To: arm design team
Subject: kick-off, one-tonne robot arm

Iron foundries and press shops keep asking us for a six-axis, floor-standing robot arm that lifts hot castings and engine blocks out of a line and turns them over. Today they do it with a crane and two people. We plan 150 arms a year. The control cabinet is a separate project.

What customers need:
- Payload 1000 kg, with its centre up to 400 mm ahead of the tool face and 450 mm to the side.
- Wrist centre at least 2.5 m from the turning centre, at any height from 0.5 to 2.5 m above the floor.
- Stations spread over 270° of turn.
- At least 50°/s on the three main axes and 60°/s on the three wrist axes.
- Tool face to ISO 9409-1-200-12-M16, since the grippers exist.
- It stands on ordinary hall concrete. Everything fixed to the floor, sockets included, fits in 2.3 × 2.3 m.
- No more than 7 t with whatever it stands on, because of the hall cranes.
- Foundry dust and hose water: IP65, at up to 50 °C.
- 400 V three-phase and 6 bar air arrive at the foot. Customers also bring their own gripper hoses and need somewhere to store the slack.
- A damaged wrist is exchanged within one shift.
- Stops and brakes to ISO 10218-1.

Works cost should stay under €110,000 an arm, without cabinet. Spend on what carries load, and repeat parts wherever you can.

We have our own turning, milling, grinding, gear cutting, sheet-metal, welding, paint and assembly departments. Our regular suppliers cover iron, steel and light-metal foundries, forges, plastics and rubber moulders, hardening, plating, extrusions, hydraulics, electronics and standard drive components.

The designer's answer:

**What one tonne asks of each joint**

The hardest station is 2.5 m out and 2.5 m up. If the shoulder axis A2 sits 600 mm ahead of the turning axis A1 and 1160 mm above the concrete, the wrist centre must lie √(1900² + 1340²) = 2325 mm from it. With the shoulder directly over A1 that would be 2836 mm, and every extra millimetre costs torque. I choose a link of 1400 mm and a forearm of 1200 mm, set 65 mm above the elbow. Stretched, they give 2602 mm, so the arm still has a bend in it at the hardest station.

The tool face is 372 mm beyond the wrist centre. The load's centre can therefore be √(772² + 450²) = 894 mm from the wrist axes, which is 8.8 kNm on A4 and A5. A6 sees 9.81 × 0.45 = 4.4 kNm. For the elbow A3 I estimate the wrist at 500 kg: 20 kNm from the load and 6 from the wrist make 26 kNm. For the shoulder, stretched level, I add 900 kg of forearm and 700 kg of link and get 65 kNm.

**A shoulder that doesn't hold 65 kNm by motor**

Two servomotors of 48 Nm each, geared 357:1 at 85% efficiency, hold 29 kNm at A2. Holding 65 would take more than twice the motors, and their brakes would carry it all night. So something has to balance the arm. A coil spring would have to store about 40 kJ by the time the link is level, or some 160 kg of wire at 0.25 kJ/kg, in a very long pack. A hydraulic cylinder on two gas accumulators does it in less room: bore 100, rod 50, pulling on a crank of 385 mm. With the link level the oil is at about 185 bar, which gives 109 kN × 0.37 m = 40 kNm.

The cylinder is at dead centre with the link upright, so it gives nothing there, and the motors hold about 26 kNm. With the link 40° back and the forearm level forward, the cylinder pulls the same way as the load. That is the worst place, at about 28 kNm, and about 31 once the gas is at 50 °C.

The reducers decide the shape of the shoulder. One bought cycloidal unit bears 31 kNm at each start, which after holding 25 leaves 6 to accelerate about 17,000 kgm²: about two and a half seconds to reach 50°/s. I put one unit in each side of the link's hub, between two cheeks of the column. They bear 62 kNm together and bring that down to about 0.4 s. A splined shaft drives both. The far carrier is pinned. The near one finds its angle from the shaft before it is screwed down, and a ground shim fills what gap remains.

A3 uses one wider unit of 36.75 kNm and the same pair of motors. A1 uses two 36 Nm motors on a 110-tooth wheel and a hollow reducer. A crossed-roller ring of Ø880 takes the tilting moment.

**Motors behind the elbow**

The three wrist motors weigh about 92 kg. At the wrist they would add 1.1 kNm to A3 and sit beside the hot casting. I mount them at the rear of the forearm, where they help to balance it. The price is three shafts through the forearm, nested shafts in the wrist, mitre gears and spur trains. In return the wrist has no wiring, and jaw couplings let it come off as one unit.

A4 and A5 each hold about 12 kNm and A6 holds 7.6. All nine motors share one 192 mm flange and come in two lengths. Every motor turns close to 3000 rpm at its axis's rated speed. The cost target decides this: one pinion size, one module for all spur gears, one motor plate for both A2 and A3, and train gears bought from stock with ground flanks.

**Iron where it bends, plate where it doesn't**

Base, column, link, forearm and wrist housings are ductile iron, sand-cast on cores. Welded boxes would need no patterns, but they would need long welds and stress relief on every arm. At 150 a year I prefer to pay for patterns. Walls of around 20 mm keep the mass down. At the link's cable hole, 38 kNm of bending gives about 15 MPa. Tripled at the hole's edge, that rises to about 75 at a hard start, against the roughly 120 that as-cast GJS-400 endures, and to about 125 in a rare emergency stop, against the 250 at which it yields. So stiffness and the foundry set the wall, not strength.

Lightly loaded covers are cast aluminium, and the cable duct and hose box are laser-cut steel sheet. Shafts are 42CrMo4, with hardened lands under the lip seals. Pinions and wheels are 16MnCr5, hobbed and case-hardened, keyed and shrunk on.

The cylinder's relief valve opens at 370 bar. That puts 169 MPa on the bore of the Ø125 barrel and, counted out to the head's seal at Ø114, 76 kN on each of four tie rods, which are tightened to 110.

The foot is an octagonal steel plate, 2000 mm across and 60 thick, on twenty bonded M16 anchors. The static tilting moment is about 83 kNm, or 4 × 83 / (20 × 1.9) = 8.7 kN an anchor. An emergency stop at twice the A2 reducers' 62 kNm makes it more than 83 + 124 + 40 − 65 = 182 kNm, or 19 kN an anchor. Before release the anchors must be proved for that in ordinary hall concrete, and their depth or number may have to grow. The plate is wider than our cutting table, so two wings are welded on beside the base.

**Cables through the turning axis**

Nine motor cables, nine resolver cables, air and earth rise through a tube in A1, lined with smooth trumpets of 78 mm bore. They lie loose for 1.1 m, so 150° of turn twists them by 136° a metre. An outside loop would be exposed to falling castings. Two loops are still needed, at the shoulder and at the elbow, each with a clamp at one end and a gripping rubber entry at the other. The sockets sit on a closed, welded duct behind the base. Customers' hoses go into a lidded box on the forearm.

**Putting it together**

The A1 reducer and ring go into the upturned column, which is then lowered onto the base. The plate is anchored and the base bolted down. The link, with both reducers in it, comes down between the cheeks, and then its shaft and motors go in. The cylinder is pinned in empty, with the link upright, and charged afterwards. The forearm follows. The wrist is built on a bench and slides on as one piece, and the connecting shafts are pushed in from behind. For service the wrist leaves the same way.

**Against the memo**

- Payload: met for holding at the memo's stations up to 40 °C, by estimated masses. The motors hold 29.1 kNm at A2 against about 26, and 29.3 at A3 against 26. Such ratings usually end at 40 °C; what is left at 50 °C must come from the motors' maker, and if it is under 26 they need fans or more length. Missed with the link fully back and the gas at 50 °C, where A2 needs about 31; there the load must be lighter or the stay short. For a longer stay with the full load the controller sets A2's brakes, whose grip has to be checked against those 31 kNm.
- Reach: met, 2.83 m at 2.5 m height and more lower down, where 2.5 m is asked.
- Turn: met, 300° for stations over 270°.
- Speed: met by the gearing, 50°/s at the slowest main axis and 60°/s at the slowest wrist axis, each moving alone. Lifting the full load far out at that speed takes 26 × 0.87 / 0.85 = 27 kW at A2 or A3, against 17 kW that their motors give continuously, so how often they can do it has to be worked out from the customers' cycles and then tested.
- Tool face: met, twelve M16 on Ø200.
- Floor space: met, 2.07 × 2.0 m over the sockets, within 2.3 × 2.3.
- Supplies: met, the sockets behind the base take 6 bar air and the 400 V motor lines, at 80 A against 75 at peak.
- Gripper hoses: the box on the forearm stores their slack; how many metres it takes is to be tried.
- Hall concrete: missed for now. How many anchors it takes to bear an emergency stop, and how deep, is still to be worked out and tried.
- Mass: about 6.1 t of the 7 allowed, by estimate, of which the plate is 1.4. To be weighed.
- IP65: to be tested.
- 50 °C: to be tested. I estimate 333 bar after a fast full stroke at 55 °C, under the valve's 370.
- Wrist exchange in a shift: to be tested.
- ISO 10218-1: every motor has a brake, and A1, A2, A3 and A5 have buffers. To be assessed.
- Works cost: not costed. That has to be done, against the €110,000, before release.

Weak spots I must still settle:
- Base, column and link are too big for our mill. The grinder could take 0.5 mm off their seats at most, and sand castings of this size won't hold that. So the seats carry 4 mm of stock, and the three castings go to an outside boring mill, which is still to be found and priced.
- The flanks of pinions and wheels stay as hardened and would run better ground. An endurance run must show whether they have to go to an outside gear grinder.
- The tool flange's ten screws hold about 15 kNm by friction. That covers every normal stop (12.25 kNm) but not an emergency stop at twice that, where two spring pins would have to help. A tonne of hot iron shouldn't depend on them, so a diamond-coated friction shim of 0.1 mm lies dry between flange and carrier, with an O-ring round the flange's spigot to hold back the reducer's oil. The shim must grip 24.5 / 15 = 1.6 times as well as bare steel, and before release a slip test must show that it holds 24.5 kNm with a margin.
- The opening that lets the A4 wheel through the input housing leaves only 4.5 mm of iron beside three bearing seats. Its stress and give under the pinions' peak load must be worked out; if they are too high, bearings 6005 of Ø47 instead of Ø52 would leave 7 mm.

The model still has the twenty M16 anchors as they were.

design.py (build123d, millimetres) builds the pieces and their assembly, and ends with product, the parts list, where each made piece names the folder of its shop programs. Part 1 of 6:

FILE: design.py
"""Heavy-payload six-axis robot, 1000 kg, on its foundation plate."""

import math
from bisect import bisect
from functools import cache
from itertools import accumulate
from typing import NamedTuple

from build123d import *


# ---------------------------------------------------------------- axes
A2_OUT, A2_UP = 600, 1100  # from the middle of the base's underside
LINK_L = 1400
A4_UP, FOREARM_L, HAND_L = 65, 1200, 372
PLATE_T = 60

MILL_STOCK, IRON_STOCK = 1.5, 4  # on the milled faces of aluminium and of iron castings
# Base, column and link arm exceed our mill's travel, so an outside boring mill takes it off them
STOCK = IRON_STOCK
BOSS_H = 3  # the heads of their 12.9 screws bear on machined bosses
WALL = 22  # of base, column and link
LEAD_IN = 0.5  # of milled pockets, and of the bores of castings
PITCH = {3: 0.5, 4: 0.7, 5: 0.8, 6: 1, 8: 1.25, 10: 1.5, 12: 1.75, 16: 2, 20: 2.5, 24: 3, 30: 3.5}  # ISO 261
G_QUARTER = 13.16, 1.337  # ISO 228
CLEAR = {3: 3.4, 4: 4.5, 5: 5.5, 6: 6.6, 8: 9, 10: 11, 12: 13.5, 16: 17.5, 20: 22, 24: 26, 30: 33}  # ISO 273
HEAD_D = {3: 5.5, 4: 7, 5: 8.5, 6: 10, 8: 13, 10: 16, 12: 18, 16: 24, 20: 30, 24: 36}  # ISO 4762
COUNTERBORE = {6: 11, 8: 15, 10: 18, 12: 20, 16: 26, 20: 33}  # DIN 974


# ---------------------------------------------------------------- features
def polar(r, angle, about=(0, 0)):
    return about[0] + r * math.cos(math.radians(angle)), about[1] + r * math.sin(math.radians(angle))


def circle(r, count, start=0, about=(0, 0)):
    return [polar(r, start + 360 * k / count, about) for k in range(count)]


def up(z, x=0, y=0):
    return Plane((x, y, z), (1, 0, 0), (0, 0, 1))


def down(z, x=0, y=0):
    return Plane((x, y, z), (1, 0, 0), (0, 0, -1))


def near(y, x=0, z=0):
    return Plane((x, y, z), (1, 0, 0), (0, -1, 0))


def far(y, x=0, z=0):
    return Plane((x, y, z), (1, 0, 0), (0, 1, 0))


def front(x, y=0, z=0):
    return Plane((x, y, z), (0, 1, 0), (1, 0, 0))


def rear(x, y=0, z=0):
    return Plane((x, y, z), (0, 1, 0), (-1, 0, 0))


def on_slope(ends):
    """The middle of a slanted wall between two points (x, z); v runs toward the first."""
    (x0, z0), (x1, z1) = ends
    return Plane(((x0 + x1) / 2, 0, (z0 + z1) / 2), (0, 1, 0), (z0 - z1, 0, x1 - x0))


def over(spots):
    """The same spots, seen from the other side."""
    return [(u, -v) for u, v in spots]


def outline(corners):
    """A face through corners (u, v), or (u, v, radius) where they are rounded."""
    with BuildSketch(mode=Mode.PRIVATE) as shape:
        with BuildLine():
            Polyline(*[c[:2] for c in corners], close=True)
        make_face()
        for u, v, radius in (c for c in corners if len(c) > 2):
            fillet(shape.vertices().sort_by_distance((u, v, 0))[0], radius)
    return shape.sketch


def hull(*discs):
    """The outline that a band takes round discs (u, v, radius), listed anticlockwise."""
    normals = []
    for a, b in zip(discs, discs[1:] + discs[:1]):
        normals.append(math.degrees(math.atan2(b[1] - a[1], b[0] - a[0]) - math.acos((a[2] - b[2]) / math.dist(a[:2], b[:2]))))
    with BuildSketch(mode=Mode.PRIVATE) as shape:
        with BuildLine():
            for k, (disc, after) in enumerate(zip(discs, discs[1:] + discs[:1])):
                sweep_angle = (normals[k] - normals[k - 1]) % 360
                ThreePointArc(*[polar(disc[2], normals[k - 1] + sweep_angle * t, disc) for t in (0, 0.5, 1)])
                Line(polar(disc[2], normals[k], disc), polar(after[2], normals[k], after))
        make_face()
    return shape.sketch


def turn(profile, on=Plane.XY, mode=Mode.ADD):
    """Revolves the corners (radius, height) about the plane's normal."""
    revolve(Plane(on.origin, on.x_dir, -on.y_dir) * outline(profile), Axis(on.origin, on.z_dir), mode=mode)


def pad(shape, on, height, mode=Mode.ADD, taper=0):
    """Extrudes a sketch, or a list of corners, from a plane."""
    extrude(on * (outline(shape) if isinstance(shape, list) else shape), height, on.z_dir, taper=taper, mode=mode)


def rod(r, on, height, mode=Mode.ADD):
    turn([(0, 0), (r, 0), (r, height), (0, height)], on, mode)


def box(x0, x1, y0, y1, z0, z1, mode=Mode.ADD):
    pad([(x0, y0), (x1, y0), (x1, y1), (x0, y1)], up(z0), z1 - z0, mode)


def rectangle(u0, u1, v0, v1, radius=0):
    return outline([(u, v, radius) if radius else (u, v) for u, v in ((u0, v0), (u1, v0), (u1, v1), (u0, v1))])


class Seat(NamedTuple):
    """A machined face of radius r on a plane that looks out of the metal; with a depth, a bore with its floor and lead-in."""
    name: str
    face: Plane
    r: float
    depth: float = 0
    ring: float = 0  # how wide the face or floor is, where its middle is open

    @property
    def inner(self):
        return self.r - self.ring if self.ring else 0

    def section(self, stock):
        """From the floor's edge out of the metal, as (radius, height)."""
        lead = LEAD_IN * (self.depth > 0)
        return [(self.r, -self.depth), *([(self.r, -lead), (self.r + lead, 0)] if lead else []), (self.r + lead, stock + 0.5)]


class Holes(NamedTuple):
    """Holes from a plane that looks out of the metal. kind: "clear" or "tap" for screws of size d, "ream" or "drill" to d."""
    name: str
    face: Plane
    spots: list
    kind: str
    d: float
    depth: float
    sunk: float = 0  # depth of the counterbore
    through: bool = False
    pitch: float = 0  # of a fine thread
    port: float = 0  # how deep the drill goes on, to reach a chamber

    @property
    def lead(self):
        return self.pitch or PITCH[self.d]

    @property
    def drill(self):
        return {"clear": lambda: CLEAR[self.d], "tap": lambda: round(self.d - self.lead + 0.01, 1), "ream": lambda: self.d - (0.2 if self.d < 13 else 0.5), "drill": lambda: self.d}[self.kind]()

    @property
    def drilled(self):
        """How deep the drill's full diameter goes."""
        return self.port or self.depth + (math.ceil(2.5 * self.lead) if self.kind == "tap" and not self.through else 0)

    @property
    def places(self):
        """Where the heads of the screws bear."""
        return [self.face.location * Pos(u, v, -self.sunk) for u, v in self.spots]

    @property
    def threads(self):
        return [{"male": False, "d": self.d, "pitch": self.lead, "from": tuple(p.position), "to": tuple((p * Pos(0, 0, -self.depth)).position)} for p in self.places]


def plug_holes(name, face, spots, wall):
    """For oil plugs DIN 906 M16x1.5."""
    if wall > 25:
        return Holes(name, face, spots, "tap", 16, 14, pitch=1.5, port=wall + 3)
    return Holes(name, face, spots, "tap", 16, wall, through=True, pitch=1.5)


def mastering_hole(axis, face, depth=14, through=False):
    """Each axis has one that goes through and a blind one that turns against it. At zero they lie in line, and the fitter's gauge enters both."""
    return Holes(f"{axis} MASTERING", face, [(0, 0)], "ream", 8, depth, through=through)


def machine(seats, stock=STOCK):
    for seat in seats:
        inner = 0 if seat.depth else seat.inner
        turn([(inner, -seat.depth), *seat.section(stock), (inner, stock + 0.5)], seat.face, Mode.SUBTRACT)


def screw_seats(holes):
    """A spot face for each head."""
    return [Seat(holes.name + " SCREW FACE", Plane(place), HEAD_D[holes.d] / 2 + 2.5) for place in holes.places]


def bosses(seats, stock=STOCK):
    """Takes out of a core the metal that stands under these faces."""
    for seat in seats:
        inner = seat.inner and seat.inner + 0.5
        turn([(inner, -BOSS_H - 1), (seat.r - 0.5, -BOSS_H - 1), (seat.r - 0.5, stock), (inner, stock)], seat.face, Mode.SUBTRACT)


def drill(*patterns):
    tools = []
    for holes in patterns:
        hole, full = holes.drill / 2, (holes.drill if holes.kind == "clear" else holes.d) / 2
        profile = [(0, 1), (COUNTERBORE[holes.d] / 2, 1), (COUNTERBORE[holes.d] / 2, -holes.sunk), (full, -holes.sunk)] if holes.sunk else [(0, 1), (full, 1)]
        if holes.through or holes.kind == "clear":
            profile += [(full, -holes.depth - 1), (0, -holes.depth - 1)]
        else:
            profile += [(full, -holes.depth), *([(hole, -holes.depth)] if hole < full else []), *([(hole, -holes.drilled)] if holes.drilled > holes.depth else []), (0, -holes.drilled - hole * math.tan(math.radians(31)))]
        with BuildPart(mode=Mode.PRIVATE) as tool:
            turn(profile)
        tools += [holes.face.location * Pos(u, v) * tool.part for u, v in holes.spots]
    add(tools, mode=Mode.SUBTRACT)


def even(rows, count):
    """Rows at even steps, on curves that pass through the given ones and never overshoot them."""
    steps = [math.dist(a[:4], b[:4]) for a, b in zip(rows, rows[1:])]
    rates = [[(v - u) / h for u, v in zip(a, b)] for a, b, h in zip(rows, rows[1:], steps)]
    slopes = [rates[0], *([2 * p * q / (p + q) if p * q > 0 else 0 for p, q in zip(a, b)] for a, b in zip(rates, rates[1:])), rates[-1]]
    out = []
    for i in range(count):
        s, k = i * sum(steps) / (count - 1), 0
        while k < len(steps) - 1 and s > steps[k]:
            s, k = s - steps[k], k + 1
        t, h = s / steps[k], steps[k]
        out.append([(1 + 2 * t) * (1 - t) ** 2 * a + t * (1 - t) ** 2 * h * p + t * t * (3 - 2 * t) * b + t * t * (t - 1) * h * q for a, b, p, q in zip(rows[k], rows[k + 1], slopes[k], slopes[k + 1])])
    return out


def spaced(points, count):
    """count points at even steps along a fine line of points, without its last."""
    run = [0, *accumulate((b - a).length for a, b in zip(points, points[1:]))]
    spots = [(bisect(run, s := run[-1] * k / count) - 1, s) for k in range(count)]
    return [points[i] + (points[i + 1] - points[i]) * ((s - run[i]) / (run[i + 1] - run[i])) for i, s in spots]


def flow(sections, mode=Mode.ADD):
    """A smooth loft through closed lists of edges."""
    add(Solid.make_loft([Wire(edges) for edges in sections]), mode=mode)


def core(sections, counts):
    """A straight-sided loft through the same, with so many corners on each edge."""
    add(Solid.make_loft([Wire.make_polygon([edge @ (k / n) for edge, n in zip(edges, counts) for k in range(n)]) for edges in sections], ruled=True))


# ---------------------------------------------------------------- motors and reducers
MOTOR_SQ, MOTOR_CORNER, MOTOR_FLANGE = 192, 125, 14  # IEC flange: pilot 180, four holes on 215
MOTOR_PILOT, MOTOR_PILOT_H = 90, 4
MOTOR_SHAFT, MOTOR_SHAFT_L = 38, 80
MOTOR_LONG, MOTOR_SHORT = 318, 265
MOTOR_BOLTS = circle(215 / 2, 4, 45)
MOTOR_WAY = 48  # radius of the hole that lets a pinion through
SEAL_R, SEAL_W, SEAL_WAY = 31, 7, 26  # shaft seal 40 x 62 x 7, and the hole behind it
ENTRY_R, ENTRY_L, ENTRY_COLLAR, HARNESS_R = 32, 30, 40, 26  # rubber cable entries
CLAMP_SPOTS = [(-33, 0), (33, 0)]  # the harness's block clamps, DIN 3015 group 6
DOWEL_D, DOWEL_L, DOWEL_IN = 16, 60, 26  # two pins clock a carrier
SWORD_PLAY = 0.06  # of a sword dowel's head in its hole
SHIM_T = 2  # fitted under the carrier of A1 and the near one of A2, where two bearings share an axis
EARTH_R = 14  # bare pads for the earth lugs
POST_D, POST_L, POST_SHANK, POST_SUNK, POST_HOLE = 16, 28, 10, 12, 19  # posts on the reducers of A4 and A6 guide the mastering gauge

MODULE = 3  # all spur gears
PINION_Z, A1_Z, MAIN_Z, WRIST_Z, TRAIN_Z, IDLER_Z = 23, 110, 57, 61, 45, 60
A1_APART, MAIN_APART, WRIST_APART = (MODULE * (PINION_Z + z) / 2 for z in (A1_Z, MAIN_Z, WRIST_Z))
NEAR_APART, FAR_APART = MODULE * TRAIN_Z, MODULE * (TRAIN_Z + IDLER_Z) / 2


class Reducer(NamedTuple):
    """A two-stage cycloidal unit, along z from its carrier's face; steps are the case's (radius, from, to), the second its flange."""
    ratio: int
    hub_r: float
    carrier_r: float
    length: float
    bore_r: float
    steps: tuple
    case_screw: int
    case_spots: list
    sunk: float
    carrier_screw: int
    carrier_spots: list
    covered: bool = False  # the case has a cover round the input
    dowel_spots: list = []  # in the carrier
    case_pins: list = []
    oil_ports: tuple = ()  # their angles on the rim of the flange
    post_r: float = 0  # where the gauge post stands
    oil_ways: list = []  # through the cover


def trefoil(r, count, step):
    """Three groups of holes, one between each two crankshafts."""
    return [polar(r, middle + step * (k - (count - 1) / 2)) for middle in (90, 210, 330) for k in range(count)]


def across(r):
    return [polar(r, angle) for angle in (210, 330)]


A1_GEAR = Reducer(65, 225, 225, 205, 70, ((265, 13, 166), (310, 166, 196), (265, 196, 204)), 16, circle(288, 18, 10), 0, 20, trefoil(175, 6, 14), dowel_spots=across(118))
A1_OIL_WAY = polar(148, 30)  # through its carrier
MAIN_GEAR = Reducer(145, 205, 205, 185, 35, ((246, 8, 14), (290, 14, 48), (235, 48, 180)), 16, circle(264, 18, 10), 17, 20, trefoil(160, 5, 15), True, across(118), oil_ports=(160, 300))
A3_GEAR = MAIN_GEAR._replace(length=220, steps=(*MAIN_GEAR.steps[:2], (235, 48, 215)))  # wider discs, for it works alone
A4_GEAR = Reducer(113, 182, 165, 206, 47, ((214, 63, 128), (243, 128, 186), (190, 186, 204)), 12, circle(229, 24, 7.5), 13, 16, trefoil(128, 6, 14), post_r=192.5)
A5_GEAR = Reducer(113, 135, 135, 150, 24, ((168, 5, 8), (198, 8, 40), (160, 40, 145)), 12, circle(181, 24, 7.5), 13, 16, trefoil(108, 6, 15), True, across(70),
                  oil_ways=circle(80, 3, 90))  # open to the oil of the swing housing
A6_GEAR = Reducer(94, 116, 96, 150, 24, ((145, 2, 34), (150, 34, 88), (116, 88, 146)), 12, [polar(132, a) for a in range(0, 360, 15) if a % 180 != 90], 60,
                  16, [polar(100, a) for a in range(0, 360, 30) if a % 180 != 90], dowel_spots=circle(76, 2, 90), case_pins=circle(132, 2, 90), post_r=135.5)
A6_HUB_T = 38  # of its carrier


def dowel_holes(screws, spots):
    """Through the same wall as a carrier's screws."""
    return Holes(screws.name + " DOWELS", screws.face, spots, "ream", DOWEL_D, screws.depth, through=True)


def motor_holes(name, face, motors, depth, through=False):
    """Tapped holes for motors at (u, v, turn) on that face."""
    return Holes(name, face, [polar(math.hypot(*b), math.degrees(math.atan2(b[1], b[0])) + m[2], m) for m in motors for b in MOTOR_BOLTS], "tap", 12, depth, through=through)


# ---------------------------------------------------------------- base: origin in the middle of its underside
FOOT_HALF, FOOT_R, FOOT_T = 645, 325, 38
RELIEF_HALF, RELIEF_H = 214, 13
SKIRT_HALF, SKIRT_R = 522, 322
NECK_R, NECK_Z, NECK_T = 440, 347, 40
LUG_HALF, LUG_Z, LUG_TOP, LUG_FOOT = 480, 192, 598, 648  # the four fork-lift lugs: LUG_TOP and LUG_FOOT along the diagonal
CUP_R, CUP_Z, CUP_T, CUP_PILOT = 318, 220, 36, 8  # the A1 reducer's well
A1_Z0 = CUP_Z + SHIM_T
POST_IN, POST_OUT, POST_Z, POST_HALF, POST_FOOT = 462, 600, 484, 96, 190
TUBE_R, TUBE_BORE_R = 50, 43  # the cable tube through A1
DUCT_HALF, DUCT_WAY, DUCT_MOUTH = 137, 74, ((-564, 3), (-497, 187))  # the duct's front wall, with heights from the top of the foot
GASKET_T, GASKET_FITTED = 10, 7  # foam between that wall and a flat on the base
DUCT_SEAT = Plane(Pos(0, 0, FOOT_T) * on_slope(DUCT_MOUTH).location).offset(-GASKET_FITTED)
TAB_X, TAB_T = -800, 16  # the duct stands on it
GAUGE_Z, GAUGE_T = 512, 30
BASE_BOLTS = [(sx * x, sy * y) for sx in (1, -1) for sy in (1, -1) for x, y in ((585, 270), (505, 505), (270, 585))]
BASE_PINS = [(-400, 585), (400, -585)]  # a round pin and a sword pin
RING_OUTER_SPOTS, RING_INNER_SPOTS = circle(406, 24, 7.5), circle(346, 24, 7.5)
DRAIN, DRAIN_WALL = far(522, 0, 95), 36  # a hose leads the oil of A1 to it
BASE_EARTH = down(CUP_Z - CUP_T - BOSS_H, -260, 80)  # under the well
DUCT_SPOTS = [(x, y) for x in (-618, -582) for y in (-95, 95)]
BASE_BOSSES = [Seat("CARRIER SCREW FACE", down(CUP_Z - CUP_T - BOSS_H), 194, ring=88), Seat("EARTH PAD", BASE_EARTH, EARTH_R)]
BASE_SEATS = [Seat("FOOT PADS", down(0), 800, ring=330), Seat("SLEWING RING FACE", up(NECK_Z), NECK_R + 6, ring=135), Seat("CARRIER PILOT", up(CUP_Z + CUP_PILOT), A1_GEAR.hub_r, CUP_PILOT),
              Seat("CABLE TUBE SEAT", up(CUP_Z), TUBE_R, CUP_T + 2)]
BASE_HOLES = {
    "floor": Holes("FOUNDATION BOLTS", up(FOOT_T), BASE_BOLTS, "clear", 30, FOOT_T),
    "pins": Holes("LOCATING PINS", up(FOOT_T), BASE_PINS, "ream", 20, FOOT_T, through=True),
    "ring": Holes("SLEWING RING", down(NECK_Z - NECK_T - BOSS_H), RING_OUTER_SPOTS, "clear", 16, NECK_T + BOSS_H),
    "carrier": Holes("A1 CARRIER", BASE_BOSSES[0].face, over(A1_GEAR.carrier_spots), "clear", 20, CUP_T + BOSS_H),
    "oil way": plug_holes("OIL WAY", BASE_BOSSES[0].face, over([A1_OIL_WAY]), CUP_T + BOSS_H),
    "drain": Holes("OIL DRAIN", DRAIN, [(0, 0)], "tap", 16, DRAIN_WALL, through=True, pitch=1.5),
    "duct": Holes("CABLE DUCT", up(FOOT_T), DUCT_SPOTS, "tap", 8, 16),
    "earth": Holes("EARTH", BASE_EARTH, [(0, 0)], "tap", 8, 14),
    "zero": mastering_hole("A1", front(POST_IN + 8 + GAUGE_T, 0, GAUGE_Z), GAUGE_T, True),
}
BASE_HOLES["carrier pins"] = dowel_holes(BASE_HOLES["carrier"], over(A1_GEAR.dowel_spots))
BASE_BOSSES += screw_seats(BASE_HOLES["ring"])
BASE_SEATS += BASE_BOSSES


def rounded_square(half, radius, z):
    """Eight edges; with radius = half, eight arcs of a circle."""
    edges, flat = [], half - radius
    for quarter in range(0, 360, 90):
        centre = polar(flat * math.sqrt(2), quarter + 45)
        ends = [polar(radius, quarter + way * 15, polar(flat * math.sqrt(2), quarter + way * 45)) for way in (-1, 1)]
        crown = half + flat * math.tan(math.radians(7.5))
        edges.append(Edge.make_three_point_arc(*[(*p, z) for p in (ends[0], polar(crown, quarter), ends[1])]))
        edges.append(Edge.make_three_point_arc(*[(*polar(radius, quarter + a, centre), z) for a in (15, 45, 75)]))
    return edges


def skirt(inset, z0, z1):
    """The base's wall, square at the foot and round at the neck, between two heights."""
    sections = []
    for z in (z0, z1):
        t = min((z - FOOT_T) / (NECK_Z - FOOT_T), 1)
        sections.append(rounded_square(SKIRT_HALF + (NECK_R - SKIRT_HALF) * t - inset, SKIRT_R + (NECK_R - SKIRT_R) * t - inset, z))
    return sections


def lug_outline(half, diagonal):
    cut = diagonal * math.sqrt(2) - half
    return outline([(half, -cut), (half, cut), (cut, half), (-cut, half), (-half, cut), (-half, -cut), (-cut, -half), (cut, -half)])


@cache
def base_skin():
    with BuildPart() as base:
        pad(rectangle(-FOOT_HALF, FOOT_HALF, -FOOT_HALF, FOOT_HALF, FOOT_R), up(-STOCK), FOOT_T + STOCK, taper=2)
        fillet(base.edges().group_by(Axis.Z)[-1], 8)
        flow(skirt(0, FOOT_T - 4, NECK_Z + STOCK))
        flow([skirt(-12, FOOT_T - 4, NECK_Z)[0], skirt(2, FOOT_T + 48, NECK_Z)[0]])  # it flares into the foot
        loft([up(FOOT_T - 4) * lug_outline(LUG_HALF + 5, LUG_FOOT), up(LUG_Z) * lug_outline(LUG_HALF, LUG_TOP)])
        with BuildPart() as post:  # the stop of A1
            pad([(POST_IN - 20, FOOT_T - 4), (POST_OUT + 10, FOOT_T - 4), (POST_OUT - 5, POST_Z, 60), (POST_IN + 5, POST_Z, 50), (POST_IN, NECK_Z - 10), (POST_IN - 40, NECK_Z - 20)], near(POST_FOOT + 5), 2 * POST_FOOT + 10)
            with BuildSketch(front(POST_IN - 50)):
                with BuildLine():
                    for way in (1, -1):
                        ThreePointArc((way * POST_FOOT, FOOT_T - 4), (way * (POST_HALF + 28), 200), (way * (POST_HALF + 4), 370))
                        Line((way * (POST_HALF + 4), 370), (way * POST_HALF, POST_Z + 1))
                    Line((-POST_HALF, POST_Z + 1), (POST_HALF, POST_Z + 1))
                    Line((-POST_FOOT, FOOT_T - 4), (POST_FOOT, FOOT_T - 4))
                make_face()
            extrude(amount=250, mode=Mode.INTERSECT)
        pad([(-40, POST_Z - 50), (40, POST_Z - 50), (32, POST_Z + 42, 26), (-32, POST_Z + 42, 26)], front(POST_IN + 8), GAUGE_T)  # guides the mastering gauge
        pad(rectangle(TAB_X, 20 - FOOT_HALF, -DUCT_HALF, DUCT_HALF, 12), down(FOOT_T), TAB_T)
        pad(rectangle(-DUCT_HALF - 3, DUCT_HALF + 3, -100, 102, 8), DUCT_SEAT, -30)
    return base.part


@cache
def base_room():
    """What the cores leave free: under the well, the well, the fork-lift pockets and the cable way."""
    with BuildPart() as room:
        flow(skirt(WALL + 2, -STOCK - 1, NECK_Z - NECK_T))
        pad(lug_outline(LUG_HALF - 40, LUG_TOP - 62), up(FOOT_T), LUG_Z - FOOT_T - 26)
        hollow = [(POST_FOOT - 32, FOOT_T), (POST_HALF + 4, 200), (POST_HALF - 20, 370), (POST_HALF - 24, POST_Z - 30, 20)]
        pad([*hollow, *[(-corner[0], *corner[1:]) for corner in hollow[::-1]]], front(POST_IN + 28), POST_OUT - POST_IN - 56)
        pad(rectangle(16 - POST_HALF, POST_HALF - 16, FOOT_T + 20, NECK_Z - NECK_T - 10, 20), front(POST_IN - 60), 95)
        turn([(0, CUP_Z - CUP_T), (CUP_R + WALL, CUP_Z - CUP_T, 30), (CUP_R + WALL + 4, NECK_Z), (0, NECK_Z)], mode=Mode.SUBTRACT)
        bosses(BASE_BOSSES)
        rod(17, DRAIN, -DRAIN_WALL, Mode.SUBTRACT)
        rod(14, DRAIN, 20)
        box(-FOOT_HALF - 5, FOOT_HALF + 5, -RELIEF_HALF, RELIEF_HALF, -STOCK - 1, RELIEF_H)
        box(-RELIEF_HALF, RELIEF_HALF, -FOOT_HALF - 5, FOOT_HALF + 5, -STOCK - 1, RELIEF_H)
        turn([(0, CUP_Z - CUP_T - 5), (TUBE_R - STOCK, CUP_Z - CUP_T - 5), (TUBE_R - STOCK, CUP_Z + STOCK), (A1_GEAR.hub_r - STOCK, CUP_Z + STOCK), (A1_GEAR.hub_r - STOCK, CUP_Z + CUP_PILOT),
              (A1_GEAR.hub_r + 14, CUP_Z + CUP_PILOT), (A1_GEAR.hub_r + 16, CUP_Z - 4), (CUP_R - 3, CUP_Z - 4, 12), (CUP_R, NECK_Z + 5), (0, NECK_Z + 5)])
        rod(DUCT_WAY, DUCT_SEAT.offset(2), -48)
        for angle in (45, 135, 225, 315):
            pad([(LUG_FOOT - 36, FOOT_T + 22), (LUG_FOOT + 10, FOOT_T + 22), (LUG_FOOT + 10, LUG_Z - 20), (LUG_TOP - 30, LUG_Z - 20)], Plane(Rot(0, 0, angle) * near(0).location).offset(-62), 124)
    return room.part


def make_base():
    with BuildPart() as base:
        add(base_skin())
        add(base_room(), mode=Mode.SUBTRACT)
        machine(BASE_SEATS)
        drill(*BASE_HOLES.values())
    return base.part


# ---------------------------------------------------------------- column: same origin as the base
COLUMN_R, COLUMN_Z, COLUMN_FOOT_T = 389, 418, 52
A1_ROOM_Z, A1_MOTOR_Z = 490, 515
A1_MOTORS = [(0, A1_APART, -90), (0, -A1_APART, -90)]
NEAR_OUT, NEAR_IN, FAR_IN, FAR_OUT = -500, -335, 165, 300
NEAR_R, FAR_R, LID_R, CHEEK_T = 330, 368, 335, 32
LIP_X, LIP_Z = 688, 760
PIVOT_X, PIVOT_Z, PIN_D, HORN_HALF, EYE_HALF = -720, 940, 60, 208, 40
EYE_BOSS_R = 37  # beside each eye of the counterbalance, so that only the bearings' inner rings touch
LEAF_R, LEAF_SPOKE, LEAF_NOSE, LEAF_DEEP = 228, 44, 120, 16
STOP_X, STOP_Z, STOP_HALF = -505, 425, 100
STOP_BLEND = Plane((STOP_X + 2, 0, STOP_Z + 102), (0, 1, 0), (4, 0, 5))  # from here the lug of the A1 buffers widens into the horn
RELIEF_R = 50  # in the middle of a face that a carrier is screwed to
PIVOT_L = 2 * (HORN_HALF - 28)
LIFT_SPOTS = [(A2_OUT + 30, NEAR_OUT + 72, A2_UP + NEAR_R + 16), (A2_OUT + 30, FAR_IN + 42, A2_UP + NEAR_R + 40), *[(PIVOT_X - 18, way * (HORN_HALF - 53), 1064) for way in (-1, 1)]]
LIFT_HALF_X, LIFT_HALF_Y, A2_GAUGE = 43, 28, (55, 334)  # the mastering gauge goes through the near hoist lug, so far from A2
BACK_STOP_TILT, BACK_STOP_YS = 32, (-72, 72)  # two more buffers of A2, which the link's lugs meet a degree past its rear limit
BACK_STOP = Plane((424, 0, 736), (0, 1, 0), (-math.sin(math.radians(BACK_STOP_TILT)), 0, math.cos(math.radians(BACK_STOP_TILT))))
COLUMN_CLAMP = Plane((185, 0, 585), (0, 1, 0), (0, 0, 1))  # where the harness's loop to the link begins
COLUMN_WAY = far(328, 330, 760)  # for the cables of the A2 motors
# The trunk bends from the foot to the cheeks. A row: rear x, z; front x, z; width to the near and far side; fullness;
# and for the near and the far crease, how far behind the front it lies, and its width.
TRUNK = [(-388, 468, 388, 468, 388, 388, 2.0, 114, 274, 114, 274),
         (-368, 600, 418, 506, 408, 384, 2.15, 104, 318, 100, 282),
         (-325, 770, 482, 542, 452, 372, 2.4, 92, 378, 88, 282),
         (-228, 956, 565, 588, 494, 352, 2.8, 86, 428, 76, 280),
         (-72, 1138, 655, 638, 508, 328, 3.1, 92, 456, 70, 274),
         (162, 1276, 738, 690, 510, 308, 3.6, 92, 470, 66, 268),
         (432, 1380, 796, 768, 508, 290, 4.5, 62, 470, 44, 262),
         (590, 1402, 842, 912, 488, 276, 5.0, 40, 452, 36, 246)]
# The horn. A row: x, top, crease, keel, half width.
HORN = [(-858, 975, 905, 890, 112), (-838, 1018, 858, 830, 146), (-790, 1037, 822, 772, 184), (-720, 1037, 785, 712, HORN_HALF), (-600, 1037, 725, 618, 226),
        (-480, 1038, 680, 532, 240), (-380, 1044, 655, 482, 262), (-250, 1062, 640, 480, 292), (-120, 1094, 640, 480, 305), (60, 1180, 640, 480, 262)]
# The well in horn and trunk. A row: x, floor, width to the near and far side.
WELL = [(-818, 850, 128, 128), (-720, 752, 178, 178), (-600, 655, 198, 198), (-480, 572, 214, 214), (-370, 540, 238, 238), (-250, 530, 266, 258), (-100, 530, 280, 260), (100, 530, 280, 252), (330, 560, 262, 236)]
LID_SPOTS = circle(318, 12, 15)
COLUMN_SEATS = [
    Seat("FOOT", down(COLUMN_Z), COLUMN_R + 6, ring=140), Seat("A1 REDUCER PILOT", down(COLUMN_Z), A1_GEAR.steps[2][0], 12, ring=20),
    Seat("TUBE SEAL SEAT", up(A1_MOTOR_Z - 3), TUBE_R + 10, 10),
    *[Seat("A1 MOTOR FACE", up(A1_MOTOR_Z, x, y), MOTOR_CORNER + 8) for x, y, _ in A1_MOTORS],
    *[Seat("A1 MOTOR PILOT", up(A1_MOTOR_Z, x, y), MOTOR_PILOT, MOTOR_PILOT_H + 1) for x, y, _ in A1_MOTORS],
    Seat("NEAR CARRIER FACE", far(NEAR_IN, A2_OUT, A2_UP), MAIN_GEAR.hub_r + 18), Seat("FAR CARRIER FACE", near(FAR_IN, A2_OUT, A2_UP), MAIN_GEAR.hub_r + 18),
    Seat("SEAL SEAT", far(FAR_IN + CHEEK_T, A2_OUT, A2_UP), SEAL_R, SEAL_W + 1),
    Seat("GEAR HOUSING FACE", far(FAR_OUT, A2_OUT, A2_UP), LID_R + 9, ring=48),
    *[seat for out, back, way in ((near, far, -1), (far, near, 1)) for seat in (
        Seat("PIVOT FACE", out(way * PIVOT_L / 2, PIVOT_X, PIVOT_Z), 63), Seat("EYE FACE", back(way * (EYE_HALF + 1), PIVOT_X, PIVOT_Z), EYE_BOSS_R + 4),
        Seat("PIVOT BORE", out(way * PIVOT_L / 2, PIVOT_X, PIVOT_Z), PIN_D / 2, PIVOT_L / 2 - EYE_HALF + 2 * STOCK))]]
LEAF_SPOTS = [polar(LEAF_R - 29, 90 + a) for a in (-28, 28)]
LID_PINS = [polar(318, 0), polar(318, 180)]
COLUMN_HOLES = {
    "ring": Holes("SLEWING RING", down(COLUMN_Z), RING_INNER_SPOTS, "tap", 16, 26),
    "case": Holes("A1 REDUCER", down(COLUMN_Z), over(A1_GEAR.case_spots), "tap", 16, 29),
    "motors": motor_holes("A1 MOTORS", up(A1_MOTOR_Z), A1_MOTORS, 20),
    "near": Holes("NEAR CARRIER", near(NEAR_IN - CHEEK_T - BOSS_H, A2_OUT, A2_UP), MAIN_GEAR.carrier_spots, "clear", 20, CHEEK_T + BOSS_H),
    "far": Holes("FAR CARRIER", far(FAR_IN + CHEEK_T + BOSS_H, A2_OUT, A2_UP), over(MAIN_GEAR.carrier_spots), "clear", 20, CHEEK_T + BOSS_H),
    "lid": Holes("GEAR HOUSING", far(FAR_OUT, A2_OUT, A2_UP), LID_SPOTS, "tap", 10, 22),
    "lid pins": Holes("GEAR HOUSING DOWELS", far(FAR_OUT, A2_OUT, A2_UP), LID_PINS, "ream", 10, 16),
    "leaves": Holes("CHEEK COVERS", near(NEAR_OUT + LEAF_DEEP, A2_OUT, A2_UP), [polar(LEAF_R - 29, a + b) for a in (90, 210, 330) for b in (-28, 28)], "tap", 6, 14),
    "clamp": Holes("CABLE CLAMP", COLUMN_CLAMP, CLAMP_SPOTS, "tap", 6, 13),
    "back stop": Holes("A2 BUFFERS", BACK_STOP, [(y, 0) for y in BACK_STOP_YS], "tap", 12, 24),
    "a1 zero": mastering_hole("A1", front(COLUMN_R + 66, 0, GAUGE_Z)),
    "a2 zero": mastering_hole("A2", near(LIFT_SPOTS[0][1] - LIFT_HALF_Y, A2_OUT + A2_GAUGE[0], A2_UP + A2_GAUGE[1]), 2 * LIFT_HALF_Y, True),
    **{f"lift {k}": Holes("HOIST RING", up(z, x, y), [(0, 0)], "tap", 24, 36) for k, (x, y, z) in enumerate(LIFT_SPOTS)},
    "fill": plug_holes("OIL FILLER", up(A1_MOTOR_Z - 3), [(-150, 0)], A1_MOTOR_Z - 3 - A1_ROOM_Z),
    "well drain": Holes("WELL DRAIN", Plane(Rot(0, 0, 150) * front(COLUMN_R + 1, 0, COLUMN_Z + COLUMN_FOOT_T + 7).location), [(0, 0)], "drill", 12, 30, through=True),
    "lug drain": Holes("STOP LUG DRAIN", down(STOP_Z - 68, STOP_X - 4), [(0, 0)], "drill", 12, 26, through=True),
    "near stop": Holes("A1 BUFFER", near(-STOP_HALF, STOP_X, STOP_Z), [(0, 0)], "tap", 12, 24),
    "far stop": Holes("A1 BUFFER", far(STOP_HALF, STOP_X, STOP_Z), [(0, 0)], "tap", 12, 24),
}
COLUMN_HOLES["far pins"] = dowel_holes(COLUMN_HOLES["far"], over(MAIN_GEAR.dowel_spots))  # the near carrier has none: it finds its own angle
COLUMN_BOSSES = [Seat("FAR CARRIER SCREW FACE", COLUMN_HOLES["far"].face, 179, ring=73), *screw_seats(COLUMN_HOLES["near"])]
COLUMN_SEATS += COLUMN_BOSSES


def trunk_section(row, wall=0):
    x0, z0, x1, z1, near_w, far_w, full, *creases = row
    way = Vector(x1 - x0, 0, z1 - z0)
    length, way = way.length - 2 * wall, way.normalized()
    tail = Vector(x0, 0, z0) + way * wall
    backs, noses = [], []
    for side, width, behind, crease_w in ((-1, near_w - wall, creases[0], creases[1] - wall), (1, far_w - wall, creases[2], creases[3] - wall)):
        half, spot = length / 2, lambda s, y: tail + way * s + Vector(0, side * y, 0)
        reach = (1 - (crease_w / width) ** full) ** (1 / full)
        back = [spot(half - half * math.cos(t) ** (2 / full), width * math.sin(t) ** (2 / full)) for t in (k * math.pi / 120.001 for k in range(61))]
        back += [spot(half + (half - behind) * k / 20, width * (1 - (reach * k / 20) ** full) ** (1 / full)) for k in range(1, 21)]
        backs.append(spaced(back, 9) + back[-1:])
        bend = (behind ** 2 + crease_w ** 2) / (2 * behind)
        noses.append([spot(length - bend + math.sqrt(bend ** 2 - (crease_w * k / 3) ** 2), crease_w * k / 3) for k in range(4)])
    return [Edge.make_spline(points, parameters=list(range(len(points)))) for points in (backs[0][:0:-1] + backs[1], noses[1][:0:-1] + noses[0])]


def horn_section(x, top, crease, keel, half):
    edges = [Edge.make_line((x, -half + 8, top), (x, half - 8, top))]
    edges.append(Edge.make_three_point_arc((x, half - 8, top), (x, half, (2 * top + crease) / 3), (x, half * 0.84, crease)))
    edges.append(Edge.make_three_point_arc((x, half * 0.84, crease), (x, 0, keel), (x, -half * 0.84, crease)))
    return edges + [Edge.make_three_point_arc((x, -half * 0.84, crease), (x, -half, (2 * top + crease) / 3), (x, -half + 8, top))]


def well_section(x, floor, near_w, far_w):
    shoulder = floor + min(170, 0.45 * (1040 - floor))
    points = [(x, -near_w * 0.8, shoulder), (x, far_w * 0.8, shoulder), (x, far_w, 1060), (x, far_w, 1500), (x, -near_w, 1500), (x, -near_w, 1060)]
    bulge = lambda y: (x, y * 0.95, (shoulder + 1060) / 2)
    return [Edge.make_three_point_arc(points[0], (x, 0, floor), points[1]), Edge.make_three_point_arc(points[1], bulge(far_w), points[2]),
            *[Edge.make_line(a, b) for a, b in zip(points[2:5], points[3:])], Edge.make_three_point_arc(points[5], bulge(-near_w), points[0])]


def leaf(r, spoke, nose, tip, angle=90):
    """One of three pockets between three spokes, about the direction angle."""
    apex = spoke / 2 / math.sin(math.radians(60))
    with BuildSketch(mode=Mode.PRIVATE) as shape:
        add(outline([(*polar(apex, angle), nose), *[polar(2.5 * r, angle + a, polar(apex, angle)) for a in (-60, 60)]]))
        Circle(r, mode=Mode.INTERSECT)
        fillet(shape.vertices().sort_by_distance((0, 0, 0))[-2:], tip)
    return shape.sketch


@cache
def column_skin():
    with BuildPart() as column:
        flow([trunk_section(row) for row in even(TRUNK, 11)])
        turn([(0, COLUMN_Z - STOCK), (COLUMN_R, COLUMN_Z - STOCK), (COLUMN_R + 1, COLUMN_Z + 61), (COLUMN_R - 40, COLUMN_Z + 66), (0, COLUMN_Z + 66)])
        turn([(0, NEAR_OUT - 5), (NEAR_R - 32, NEAR_OUT - 5), (NEAR_R - 3, NEAR_OUT + 80), (NEAR_R, NEAR_IN - 30), (NEAR_R + 2, FAR_IN), (0, FAR_IN)], far(0, A2_OUT, A2_UP))
        turn([(0, FAR_IN - 20), (FAR_R + 2, FAR_IN - 20), (FAR_R, FAR_IN + 78), (LID_R + 3, FAR_OUT + STOCK), (0, FAR_OUT + STOCK)], far(0, A2_OUT, A2_UP))
        pad([(-70, 1000), (-40, 1120), (127, 1250, 200), (333, 1360, 60), (440, 1370), (440, 1000)], near(FAR_OUT - 22), 24)  # a web from the trunk to the far cheek
        flow([horn_section(*row) for row in even(HORN, 16)])
        pad([(STOP_X - 68, STOP_Z - 68, 66), (STOP_X + 60, STOP_Z - 68, 60), (STOP_X + 60, STOP_Z + 60), (STOP_X + 110, STOP_Z + 120), (STOP_X + 60, STOP_Z + 300), (STOP_X - 108, STOP_Z + 260), (STOP_X - 68, STOP_Z + 160)], near(STOP_HALF), 2 * STOP_HALF)
        loft([STOP_BLEND * rectangle(-STOP_HALF + 1, STOP_HALF - 1, -78, 78), STOP_BLEND.offset(80) * rectangle(-STOP_HALF - 60, STOP_HALF + 60, -50, 170)])
        for x, y, z in LIFT_SPOTS:
            pad(rectangle(-LIFT_HALF_X, LIFT_HALF_X, -LIFT_HALF_Y, LIFT_HALF_Y, 13), down(z, x, y), 56)
        box(COLUMN_R - 10, COLUMN_R + 66, -22, 22, GAUGE_Z - 12, 560)  # takes the mastering gauge
        box(-300, 1000, NEAR_OUT - 50, NEAR_OUT, 500, 1500, Mode.SUBTRACT)
        rod(LID_R + 10, far(FAR_OUT + STOCK, A2_OUT, A2_UP), 90, Mode.SUBTRACT)
    return column.part

@cache
def column_room():
    with BuildPart() as room:
        core([trunk_section(row, WALL - 2) for row in even(TRUNK, 8)], (16, 5))
        rod(NEAR_R - 42, far(NEAR_OUT + WALL + 8, A2_OUT, A2_UP), 130)
        box(-300, 1000, NEAR_OUT - 50, NEAR_OUT + WALL, 500, 1500, Mode.SUBTRACT)
        core([well_section(*row) for row in even(WELL, 13)], (8, 3, 1, 1, 1, 3))  # the motor well, with flats for its curves
        with BuildPart(mode=Mode.SUBTRACT):  # the metal that stands in it
            turn([(0, COLUMN_Z), (COLUMN_R, COLUMN_Z), (COLUMN_R, COLUMN_Z + COLUMN_FOOT_T), (A1_GEAR.steps[2][0] + 16, COLUMN_Z + COLUMN_FOOT_T), (A1_GEAR.steps[2][0] + 6, A1_MOTOR_Z - 3), (0, A1_MOTOR_Z - 3)])
            for x, y, _ in A1_MOTORS:
                rod(MOTOR_CORNER + 4, up(A1_ROOM_Z + 1, x, y), A1_MOTOR_Z - A1_ROOM_Z - 1 + STOCK)
            rod(NEAR_R + 5, near(NEAR_IN + 10, A2_OUT, A2_UP), CHEEK_T + 10)
            rod(LID_R + 26, far(FAR_IN - 10, A2_OUT, A2_UP), FAR_OUT - FAR_IN + 30)
            for angle in (90, 210, 330):
                pad(leaf(LEAF_R + 6, 8, LEAF_NOSE, 10, angle), near(NEAR_IN - 10, A2_OUT, A2_UP), NEAR_IN - NEAR_OUT)
            box(440, 1000, NEAR_IN - 25, FAR_IN + 25, LIP_Z - WALL, LIP_Z + 45)
            box(LIP_X - WALL, 1000, NEAR_IN - 28, FAR_OUT, 600, LIP_Z + 80)
            for side in (near, far):
                turn([(0, EYE_HALF + 1 - STOCK), (EYE_BOSS_R, EYE_HALF + 1 - STOCK), (EYE_BOSS_R, EYE_HALF + 1 + BOSS_H), (55, EYE_HALF + 1 + BOSS_H), (88, HORN_HALF), (0, HORN_HALF)], side(0, PIVOT_X, PIVOT_Z))
                pad(rectangle(-48, 48, 0, 130), side(HORN_HALF - 80 if side is far else 80 - HORN_HALF, PIVOT_X - 18, PIVOT_Z + (130 if side is far else 0)), 100)
            rod(ENTRY_COLLAR + 8, COLUMN_WAY, -ENTRY_L)
            pad(rectangle(-46, 46, -16, 16, 6), COLUMN_CLAMP, A1_MOTOR_Z - 10 - COLUMN_CLAMP.origin.Z)
            for y in BACK_STOP_YS:
                pad(rectangle(y - 30, y + 30, -30, 30, 12), BACK_STOP, -40)
                pad([(430, 696), (446, 744), (LIP_X, 744), (LIP_X, 600), (560, 560)], near(y + WALL / 2), WALL)  # a rib to the front wall
        for y in BACK_STOP_YS:
            pad(rectangle(y - 32, y + 32, -32, 32, 12), BACK_STOP, 45)
        with BuildPart():  # the gap between the cheeks
            pad([(120, 1600), (120, 1000), (330, LIP_Z), (LIP_X, LIP_Z), (LIP_X, 560), (1100, 560), (1100, 1600)], near(FAR_IN + 5), FAR_IN - NEAR_IN + 10)
            for face in (far(NEAR_IN, A2_OUT, A2_UP), near(FAR_IN, A2_OUT, A2_UP)):  # their flanks lead the link in
                turn([(0, -10), (MAIN_GEAR.hub_r + 20, -10), (MAIN_GEAR.hub_r + 10 - STOCK, STOCK), (0, STOCK)], face, Mode.SUBTRACT)
        turn([(0, COLUMN_Z - 5), (A1_GEAR.steps[2][0] - STOCK, COLUMN_Z - 5), (A1_GEAR.steps[2][0] - STOCK, COLUMN_Z + 12 - STOCK), (250, COLUMN_Z + 12 - STOCK), (248, A1_ROOM_Z - 6), (242, A1_ROOM_Z), (TUBE_R + 4, A1_ROOM_Z),
              (TUBE_R + 4, A1_MOTOR_Z - 13 + STOCK), (TUBE_R + 10 - STOCK, A1_MOTOR_Z - 13 + STOCK), (TUBE_R + 10 - STOCK, A1_MOTOR_Z + 5), (0, A1_MOTOR_Z + 5)])
        for x, y, _ in A1_MOTORS:
            turn([(0, -30), (MOTOR_WAY, -30), (MOTOR_WAY, STOCK - MOTOR_PILOT_H - 1), (MOTOR_PILOT - STOCK, STOCK - MOTOR_PILOT_H - 1), (MOTOR_PILOT - STOCK, 5), (0, 5)], up(A1_MOTOR_Z, x, y))
        seal, floor = SEAL_R - STOCK, FAR_IN + CHEEK_T - SEAL_W - 1 + STOCK
        with BuildPart():  # the gear chamber of A2
            turn([(0, FAR_IN - 5), (RELIEF_R, FAR_IN - 5), (RELIEF_R, FAR_IN + 3), (26, FAR_IN + 3), (26, floor), (seal, floor), (seal, FAR_IN + CHEEK_T),
                  (LID_R - 6, FAR_IN + CHEEK_T), (LID_R + 6, FAR_IN + CHEEK_T + 12), (LID_R + 6, FAR_OUT - 54), (300, FAR_OUT - 30), (300, FAR_OUT + 5), (0, FAR_OUT + 5)], far(0, A2_OUT, A2_UP))
            x, y, z = LIFT_SPOTS[1]
            rod(24, down(z, x, y), 62, Mode.SUBTRACT)
        rod(RELIEF_R, far(NEAR_IN - 3, A2_OUT, A2_UP), 10)
        turn([(0, -ENTRY_L - 5), (ENTRY_R, -ENTRY_L - 5), (ENTRY_R, 0), (ENTRY_COLLAR + 2, 0), (ENTRY_COLLAR + 4, 30), (0, 30)], COLUMN_WAY)
        pad([(STOP_X - 44, STOP_Z - 44, 38), (STOP_X + 36, STOP_Z - 44, 38), (STOP_X + 36, STOP_Z + 68), (STOP_X + 84, STOP_Z + 126), (STOP_X + 60, STOP_Z + 290), (STOP_X - 44, STOP_Z + 290)], near(STOP_HALF - 36), 2 * STOP_HALF - 72)
        for angle in (90, 210, 330):
            pad(leaf(LEAF_R, LEAF_SPOKE, LEAF_NOSE, 8, angle), near(NEAR_OUT + LEAF_DEEP, A2_OUT, A2_UP), LEAF_DEEP + 5)
            pad(leaf(LEAF_R - 42, LEAF_SPOKE + 34, LEAF_NOSE + 40, 16, angle), near(NEAR_IN - CHEEK_T, A2_OUT, A2_UP), NEAR_IN - NEAR_OUT - CHEEK_T)
        for side in (near, far):
            turn([(0, 0), (PIN_D / 2 - STOCK, 0), (PIN_D / 2 - STOCK, PIVOT_L / 2 + STOCK), (58, PIVOT_L / 2 + STOCK), (59, PIVOT_L / 2 - 4), (70, PIVOT_L / 2 - 4), (76, HORN_HALF + 12), (0, HORN_HALF + 12)], side(0, PIVOT_X, PIVOT_Z))
        bosses(COLUMN_BOSSES)
    return room.part


def make_column():
    with BuildPart() as column:
        add(column_skin())
        add(column_room(), mode=Mode.SUBTRACT)
        machine(COLUMN_SEATS)
        drill(*COLUMN_HOLES.values())
    return column.part


# ---------------------------------------------------------------- link arm: origin on A2, z toward A3
HUB_R = 292
HUB_NEAR, HUB_FAR = NEAR_IN + SHIM_T + MAIN_GEAR.steps[1][2], FAR_IN - MAIN_GEAR.steps[1][2]
HEAD_R, HEAD_IN, HEAD_OUT, HEAD_T, HEAD_LEAF = 245, -308, -572, 37, 219
HEAD_PILOT = 4  # a rim round the carrier of A3
CRANK_R, CRANK_LUG_R, CRANK_LUG_T = 385, 70, 50  # the counterbalance's pin
CRANK_L = 2 * (EYE_HALF + 1 + CRANK_LUG_T)
CRANK_ANGLE = math.degrees(math.atan2(PIVOT_Z - A2_UP, PIVOT_X - A2_OUT))  # dead centre with the link upright
CRANK = polar(CRANK_R, CRANK_ANGLE)
# A row: z, half width, half width at the creases, y of the near crown, near crease, far crease and far crown.
BLADE = [(60, 280, 270, -280, -274, 14, 44), (200, 278, 266, -304, -290, 24, 54), (320, 264, 251, -326, -304, 24, 54), (460, 240, 227, -378, -334, -8, 24), (660, 216, 200, -470, -415, -102, -70),
         (857, 207, 188, -545, -484, -208, -180), (1056, 209, 190, -588, -523, -290, -270), (1227, 222, 204, -592, -517, -324, -316), (1400, 238, 222, -564, -466, -330, -322), (1470, 222, 206, -528, -440, -332, -324)]
BUFFER_AT, BUFFER_TILT, BUFFER_YS = (322, 246), 30, (-182, -106)  # the two buffers of A2: their seat, which looks down and out
BUFFER_FACE = Plane((BUFFER_AT[0], 0, BUFFER_AT[1]), (0, 1, 0), (math.sin(math.radians(BUFFER_TILT)), 0, -math.cos(math.radians(BUFFER_TILT))))
BOW_Z, BOW_X, BOW_RISE, BOW_Y = 1040, 102, 56, -600
BLOCK_Y, A3_GAUGE_R = -212, 345  # the block that the buffers of A3 meet
HAND_WAY, HAND_WAY_R, HAND_PLUG_L = Plane((-245, -165, 430), (0, 1, 0), (-6, 0, 1)), 50, 22  # a core print, and a hand's way to the harness
LINK_EARTH = rear(-HUB_R - 4, -225)
HUB_WAY, LINK_WAY = Plane(Rot(0, -20, 0) * rear(-HUB_R, -129).location), rear(-208, -365, 900)  # where the harness goes in and comes out
LINK_SEATS = [Seat("NEAR HUB FACE", near(HUB_NEAR), HUB_R + 2, ring=70), Seat("NEAR PILOT", near(HUB_NEAR), MAIN_GEAR.steps[2][0], 25, ring=8),
              Seat("FAR HUB FACE", far(HUB_FAR), HUB_R + 6, ring=70), Seat("FAR PILOT", far(HUB_FAR), MAIN_GEAR.steps[2][0], 25, ring=8),
              Seat("A3 CARRIER PILOT", far(HEAD_IN + HEAD_PILOT, 0, LINK_L), A3_GEAR.hub_r, HEAD_PILOT), Seat("EARTH PAD", LINK_EARTH, EARTH_R + 3),
              *[seat for out, back, way in ((near, far, -1), (far, near, 1)) for seat in (
                  Seat("PIN FACE", out(way * CRANK_L / 2, *CRANK), 54), Seat("EYE FACE", back(way * (EYE_HALF + 1), *CRANK), EYE_BOSS_R + 4),
                  Seat("CRANK PIN BORE", out(way * CRANK_L / 2, *CRANK), PIN_D / 2, CRANK_LUG_T + 2 * STOCK))]]
LINK_HOLES = {
    "near": Holes("NEAR REDUCER", near(HUB_NEAR), MAIN_GEAR.case_spots, "tap", 16, 26),
    "far": Holes("FAR REDUCER", far(HUB_FAR), MAIN_GEAR.case_spots, "tap", 16, 26),
    "head": Holes("A3 CARRIER", near(HEAD_IN - HEAD_T - BOSS_H, 0, LINK_L), A3_GEAR.carrier_spots, "clear", 20, HEAD_T + BOSS_H),
    "buffers": Holes("A2 BUFFERS", BUFFER_FACE, [(y, 0) for y in BUFFER_YS], "tap", 12, 24),
    "earth": Holes("EARTH", LINK_EARTH, [(0, 0)], "tap", 8, 14),
    "bow": Holes("HOSE STRAPS", near(BOW_Y, 0, BOW_Z), [(-BOW_X, 0), (BOW_X, 0)], "tap", 16, 24),
    "clip": Holes("HOSE CLIP", near(BOW_Y, 0, BOW_Z), [(0, BOW_RISE)], "tap", 8, 14),
    "a2 zero": mastering_hole("A2", near(NEAR_IN + 4, *A2_GAUGE), 13),
    "a3 zero": mastering_hole("A3", far(BLOCK_Y, 0, LINK_L - A3_GAUGE_R)),
}
LINK_HOLES["head pins"] = dowel_holes(LINK_HOLES["head"], A3_GEAR.dowel_spots)
LINK_BOSSES = screw_seats(LINK_HOLES["head"])
LINK_SEATS += LINK_BOSSES


def blade_section(row, wall=0):
    z, half, crease, near_crown, near_crease, far_crease, far_crown = row
    half, crease, near_y, far_y = half - wall, crease - wall, near_crease + wall, far_crease - wall
    corners = [(-crease, near_y, z), (crease, near_y, z), (crease, far_y, z), (-crease, far_y, z)]
    crowns = [(0, near_crown + wall, z), (half, (near_y + far_y) / 2, z), (0, far_crown - wall, z), (-half, (near_y + far_y) / 2, z)]
    return [Edge.make_three_point_arc(a, crown, b) for a, crown, b in zip(corners, crowns, corners[1:] + corners[:1])]


@cache
def link_skin():
    with BuildPart() as link:
        flow([blade_section(row) for row in even(BLADE, 14)])
        rod(HUB_R + 2, near(HUB_NEAR - STOCK), 60, Mode.SUBTRACT)
        rod(MAIN_GEAR.steps[1][0] + 8, far(HEAD_IN + 4, 0, LINK_L), 60, Mode.SUBTRACT)
        rod(HUB_R, far(HUB_NEAR - STOCK), HUB_FAR - HUB_NEAR + 2 * STOCK)
        with BuildSketch(Plane((0, 0, LINK_L), (0, 0, -1), (1, 0, 0))):  # the head is a dome
            with BuildLine():
                Polyline((10, HEAD_OUT), (0, HEAD_OUT), (0, HEAD_IN + HEAD_PILOT), (A3_GEAR.hub_r + 14, HEAD_IN + HEAD_PILOT), (A3_GEAR.hub_r + 16, HEAD_IN - 3), (HEAD_R, HEAD_IN - 3), (HEAD_R, HEAD_IN - 80))
                ThreePointArc((HEAD_R, HEAD_IN - 80), (HEAD_R - 3, HEAD_IN - 116), (HEAD_R - 14, HEAD_IN - 150))
                ThreePointArc((HEAD_R - 14, HEAD_IN - 150), (130, HEAD_OUT + 33), (10, HEAD_OUT))
            make_face()
        revolve(axis=Axis((0, 0, LINK_L), (0, 1, 0)))
        for y, side in ((-EYE_HALF - 1, near), (CRANK_L / 2, far)):
            pad(hull((*CRANK, CRANK_LUG_R), (*polar(150, CRANK_ANGLE), 135)), near(y - BOSS_H), CRANK_LUG_T - 2 * BOSS_H)
            rod(EYE_BOSS_R, side(0, *CRANK).offset(EYE_HALF + 1 - STOCK), STOCK + 2 * BOSS_H)
            rod(50, side(0, *CRANK).offset(CRANK_L / 2 + STOCK), -STOCK - 2 * BOSS_H)
        rod(EARTH_R, LINK_EARTH.offset(STOCK), -STOCK - 10)
        loft([BUFFER_FACE * rectangle(BUFFER_YS[0] - 42, BUFFER_YS[1] + 42, -90, 36, 28), BUFFER_FACE.offset(-110) * rectangle(BUFFER_YS[0] - 22, BUFFER_YS[1] + 22, -72, -8, 28)])
        pad([(-88, LINK_L - 384, 12), (66, LINK_L - 384, 12), (56, LINK_L - 304, 8), (-74, LINK_L - 304, 8)], near(BLOCK_Y), 126)
        with BuildSketch(near(BOW_Y, 0, BOW_Z)):  # a bow to strap a customer's hoses to
            SlotArc(Edge.make_three_point_arc((-BOW_X, 0), (0, BOW_RISE), (BOW_X, 0)), 30)
            with Locations((-BOW_X, 0), (BOW_X, 0)):
                Circle(20)
        extrude(amount=-66)
    return link.part
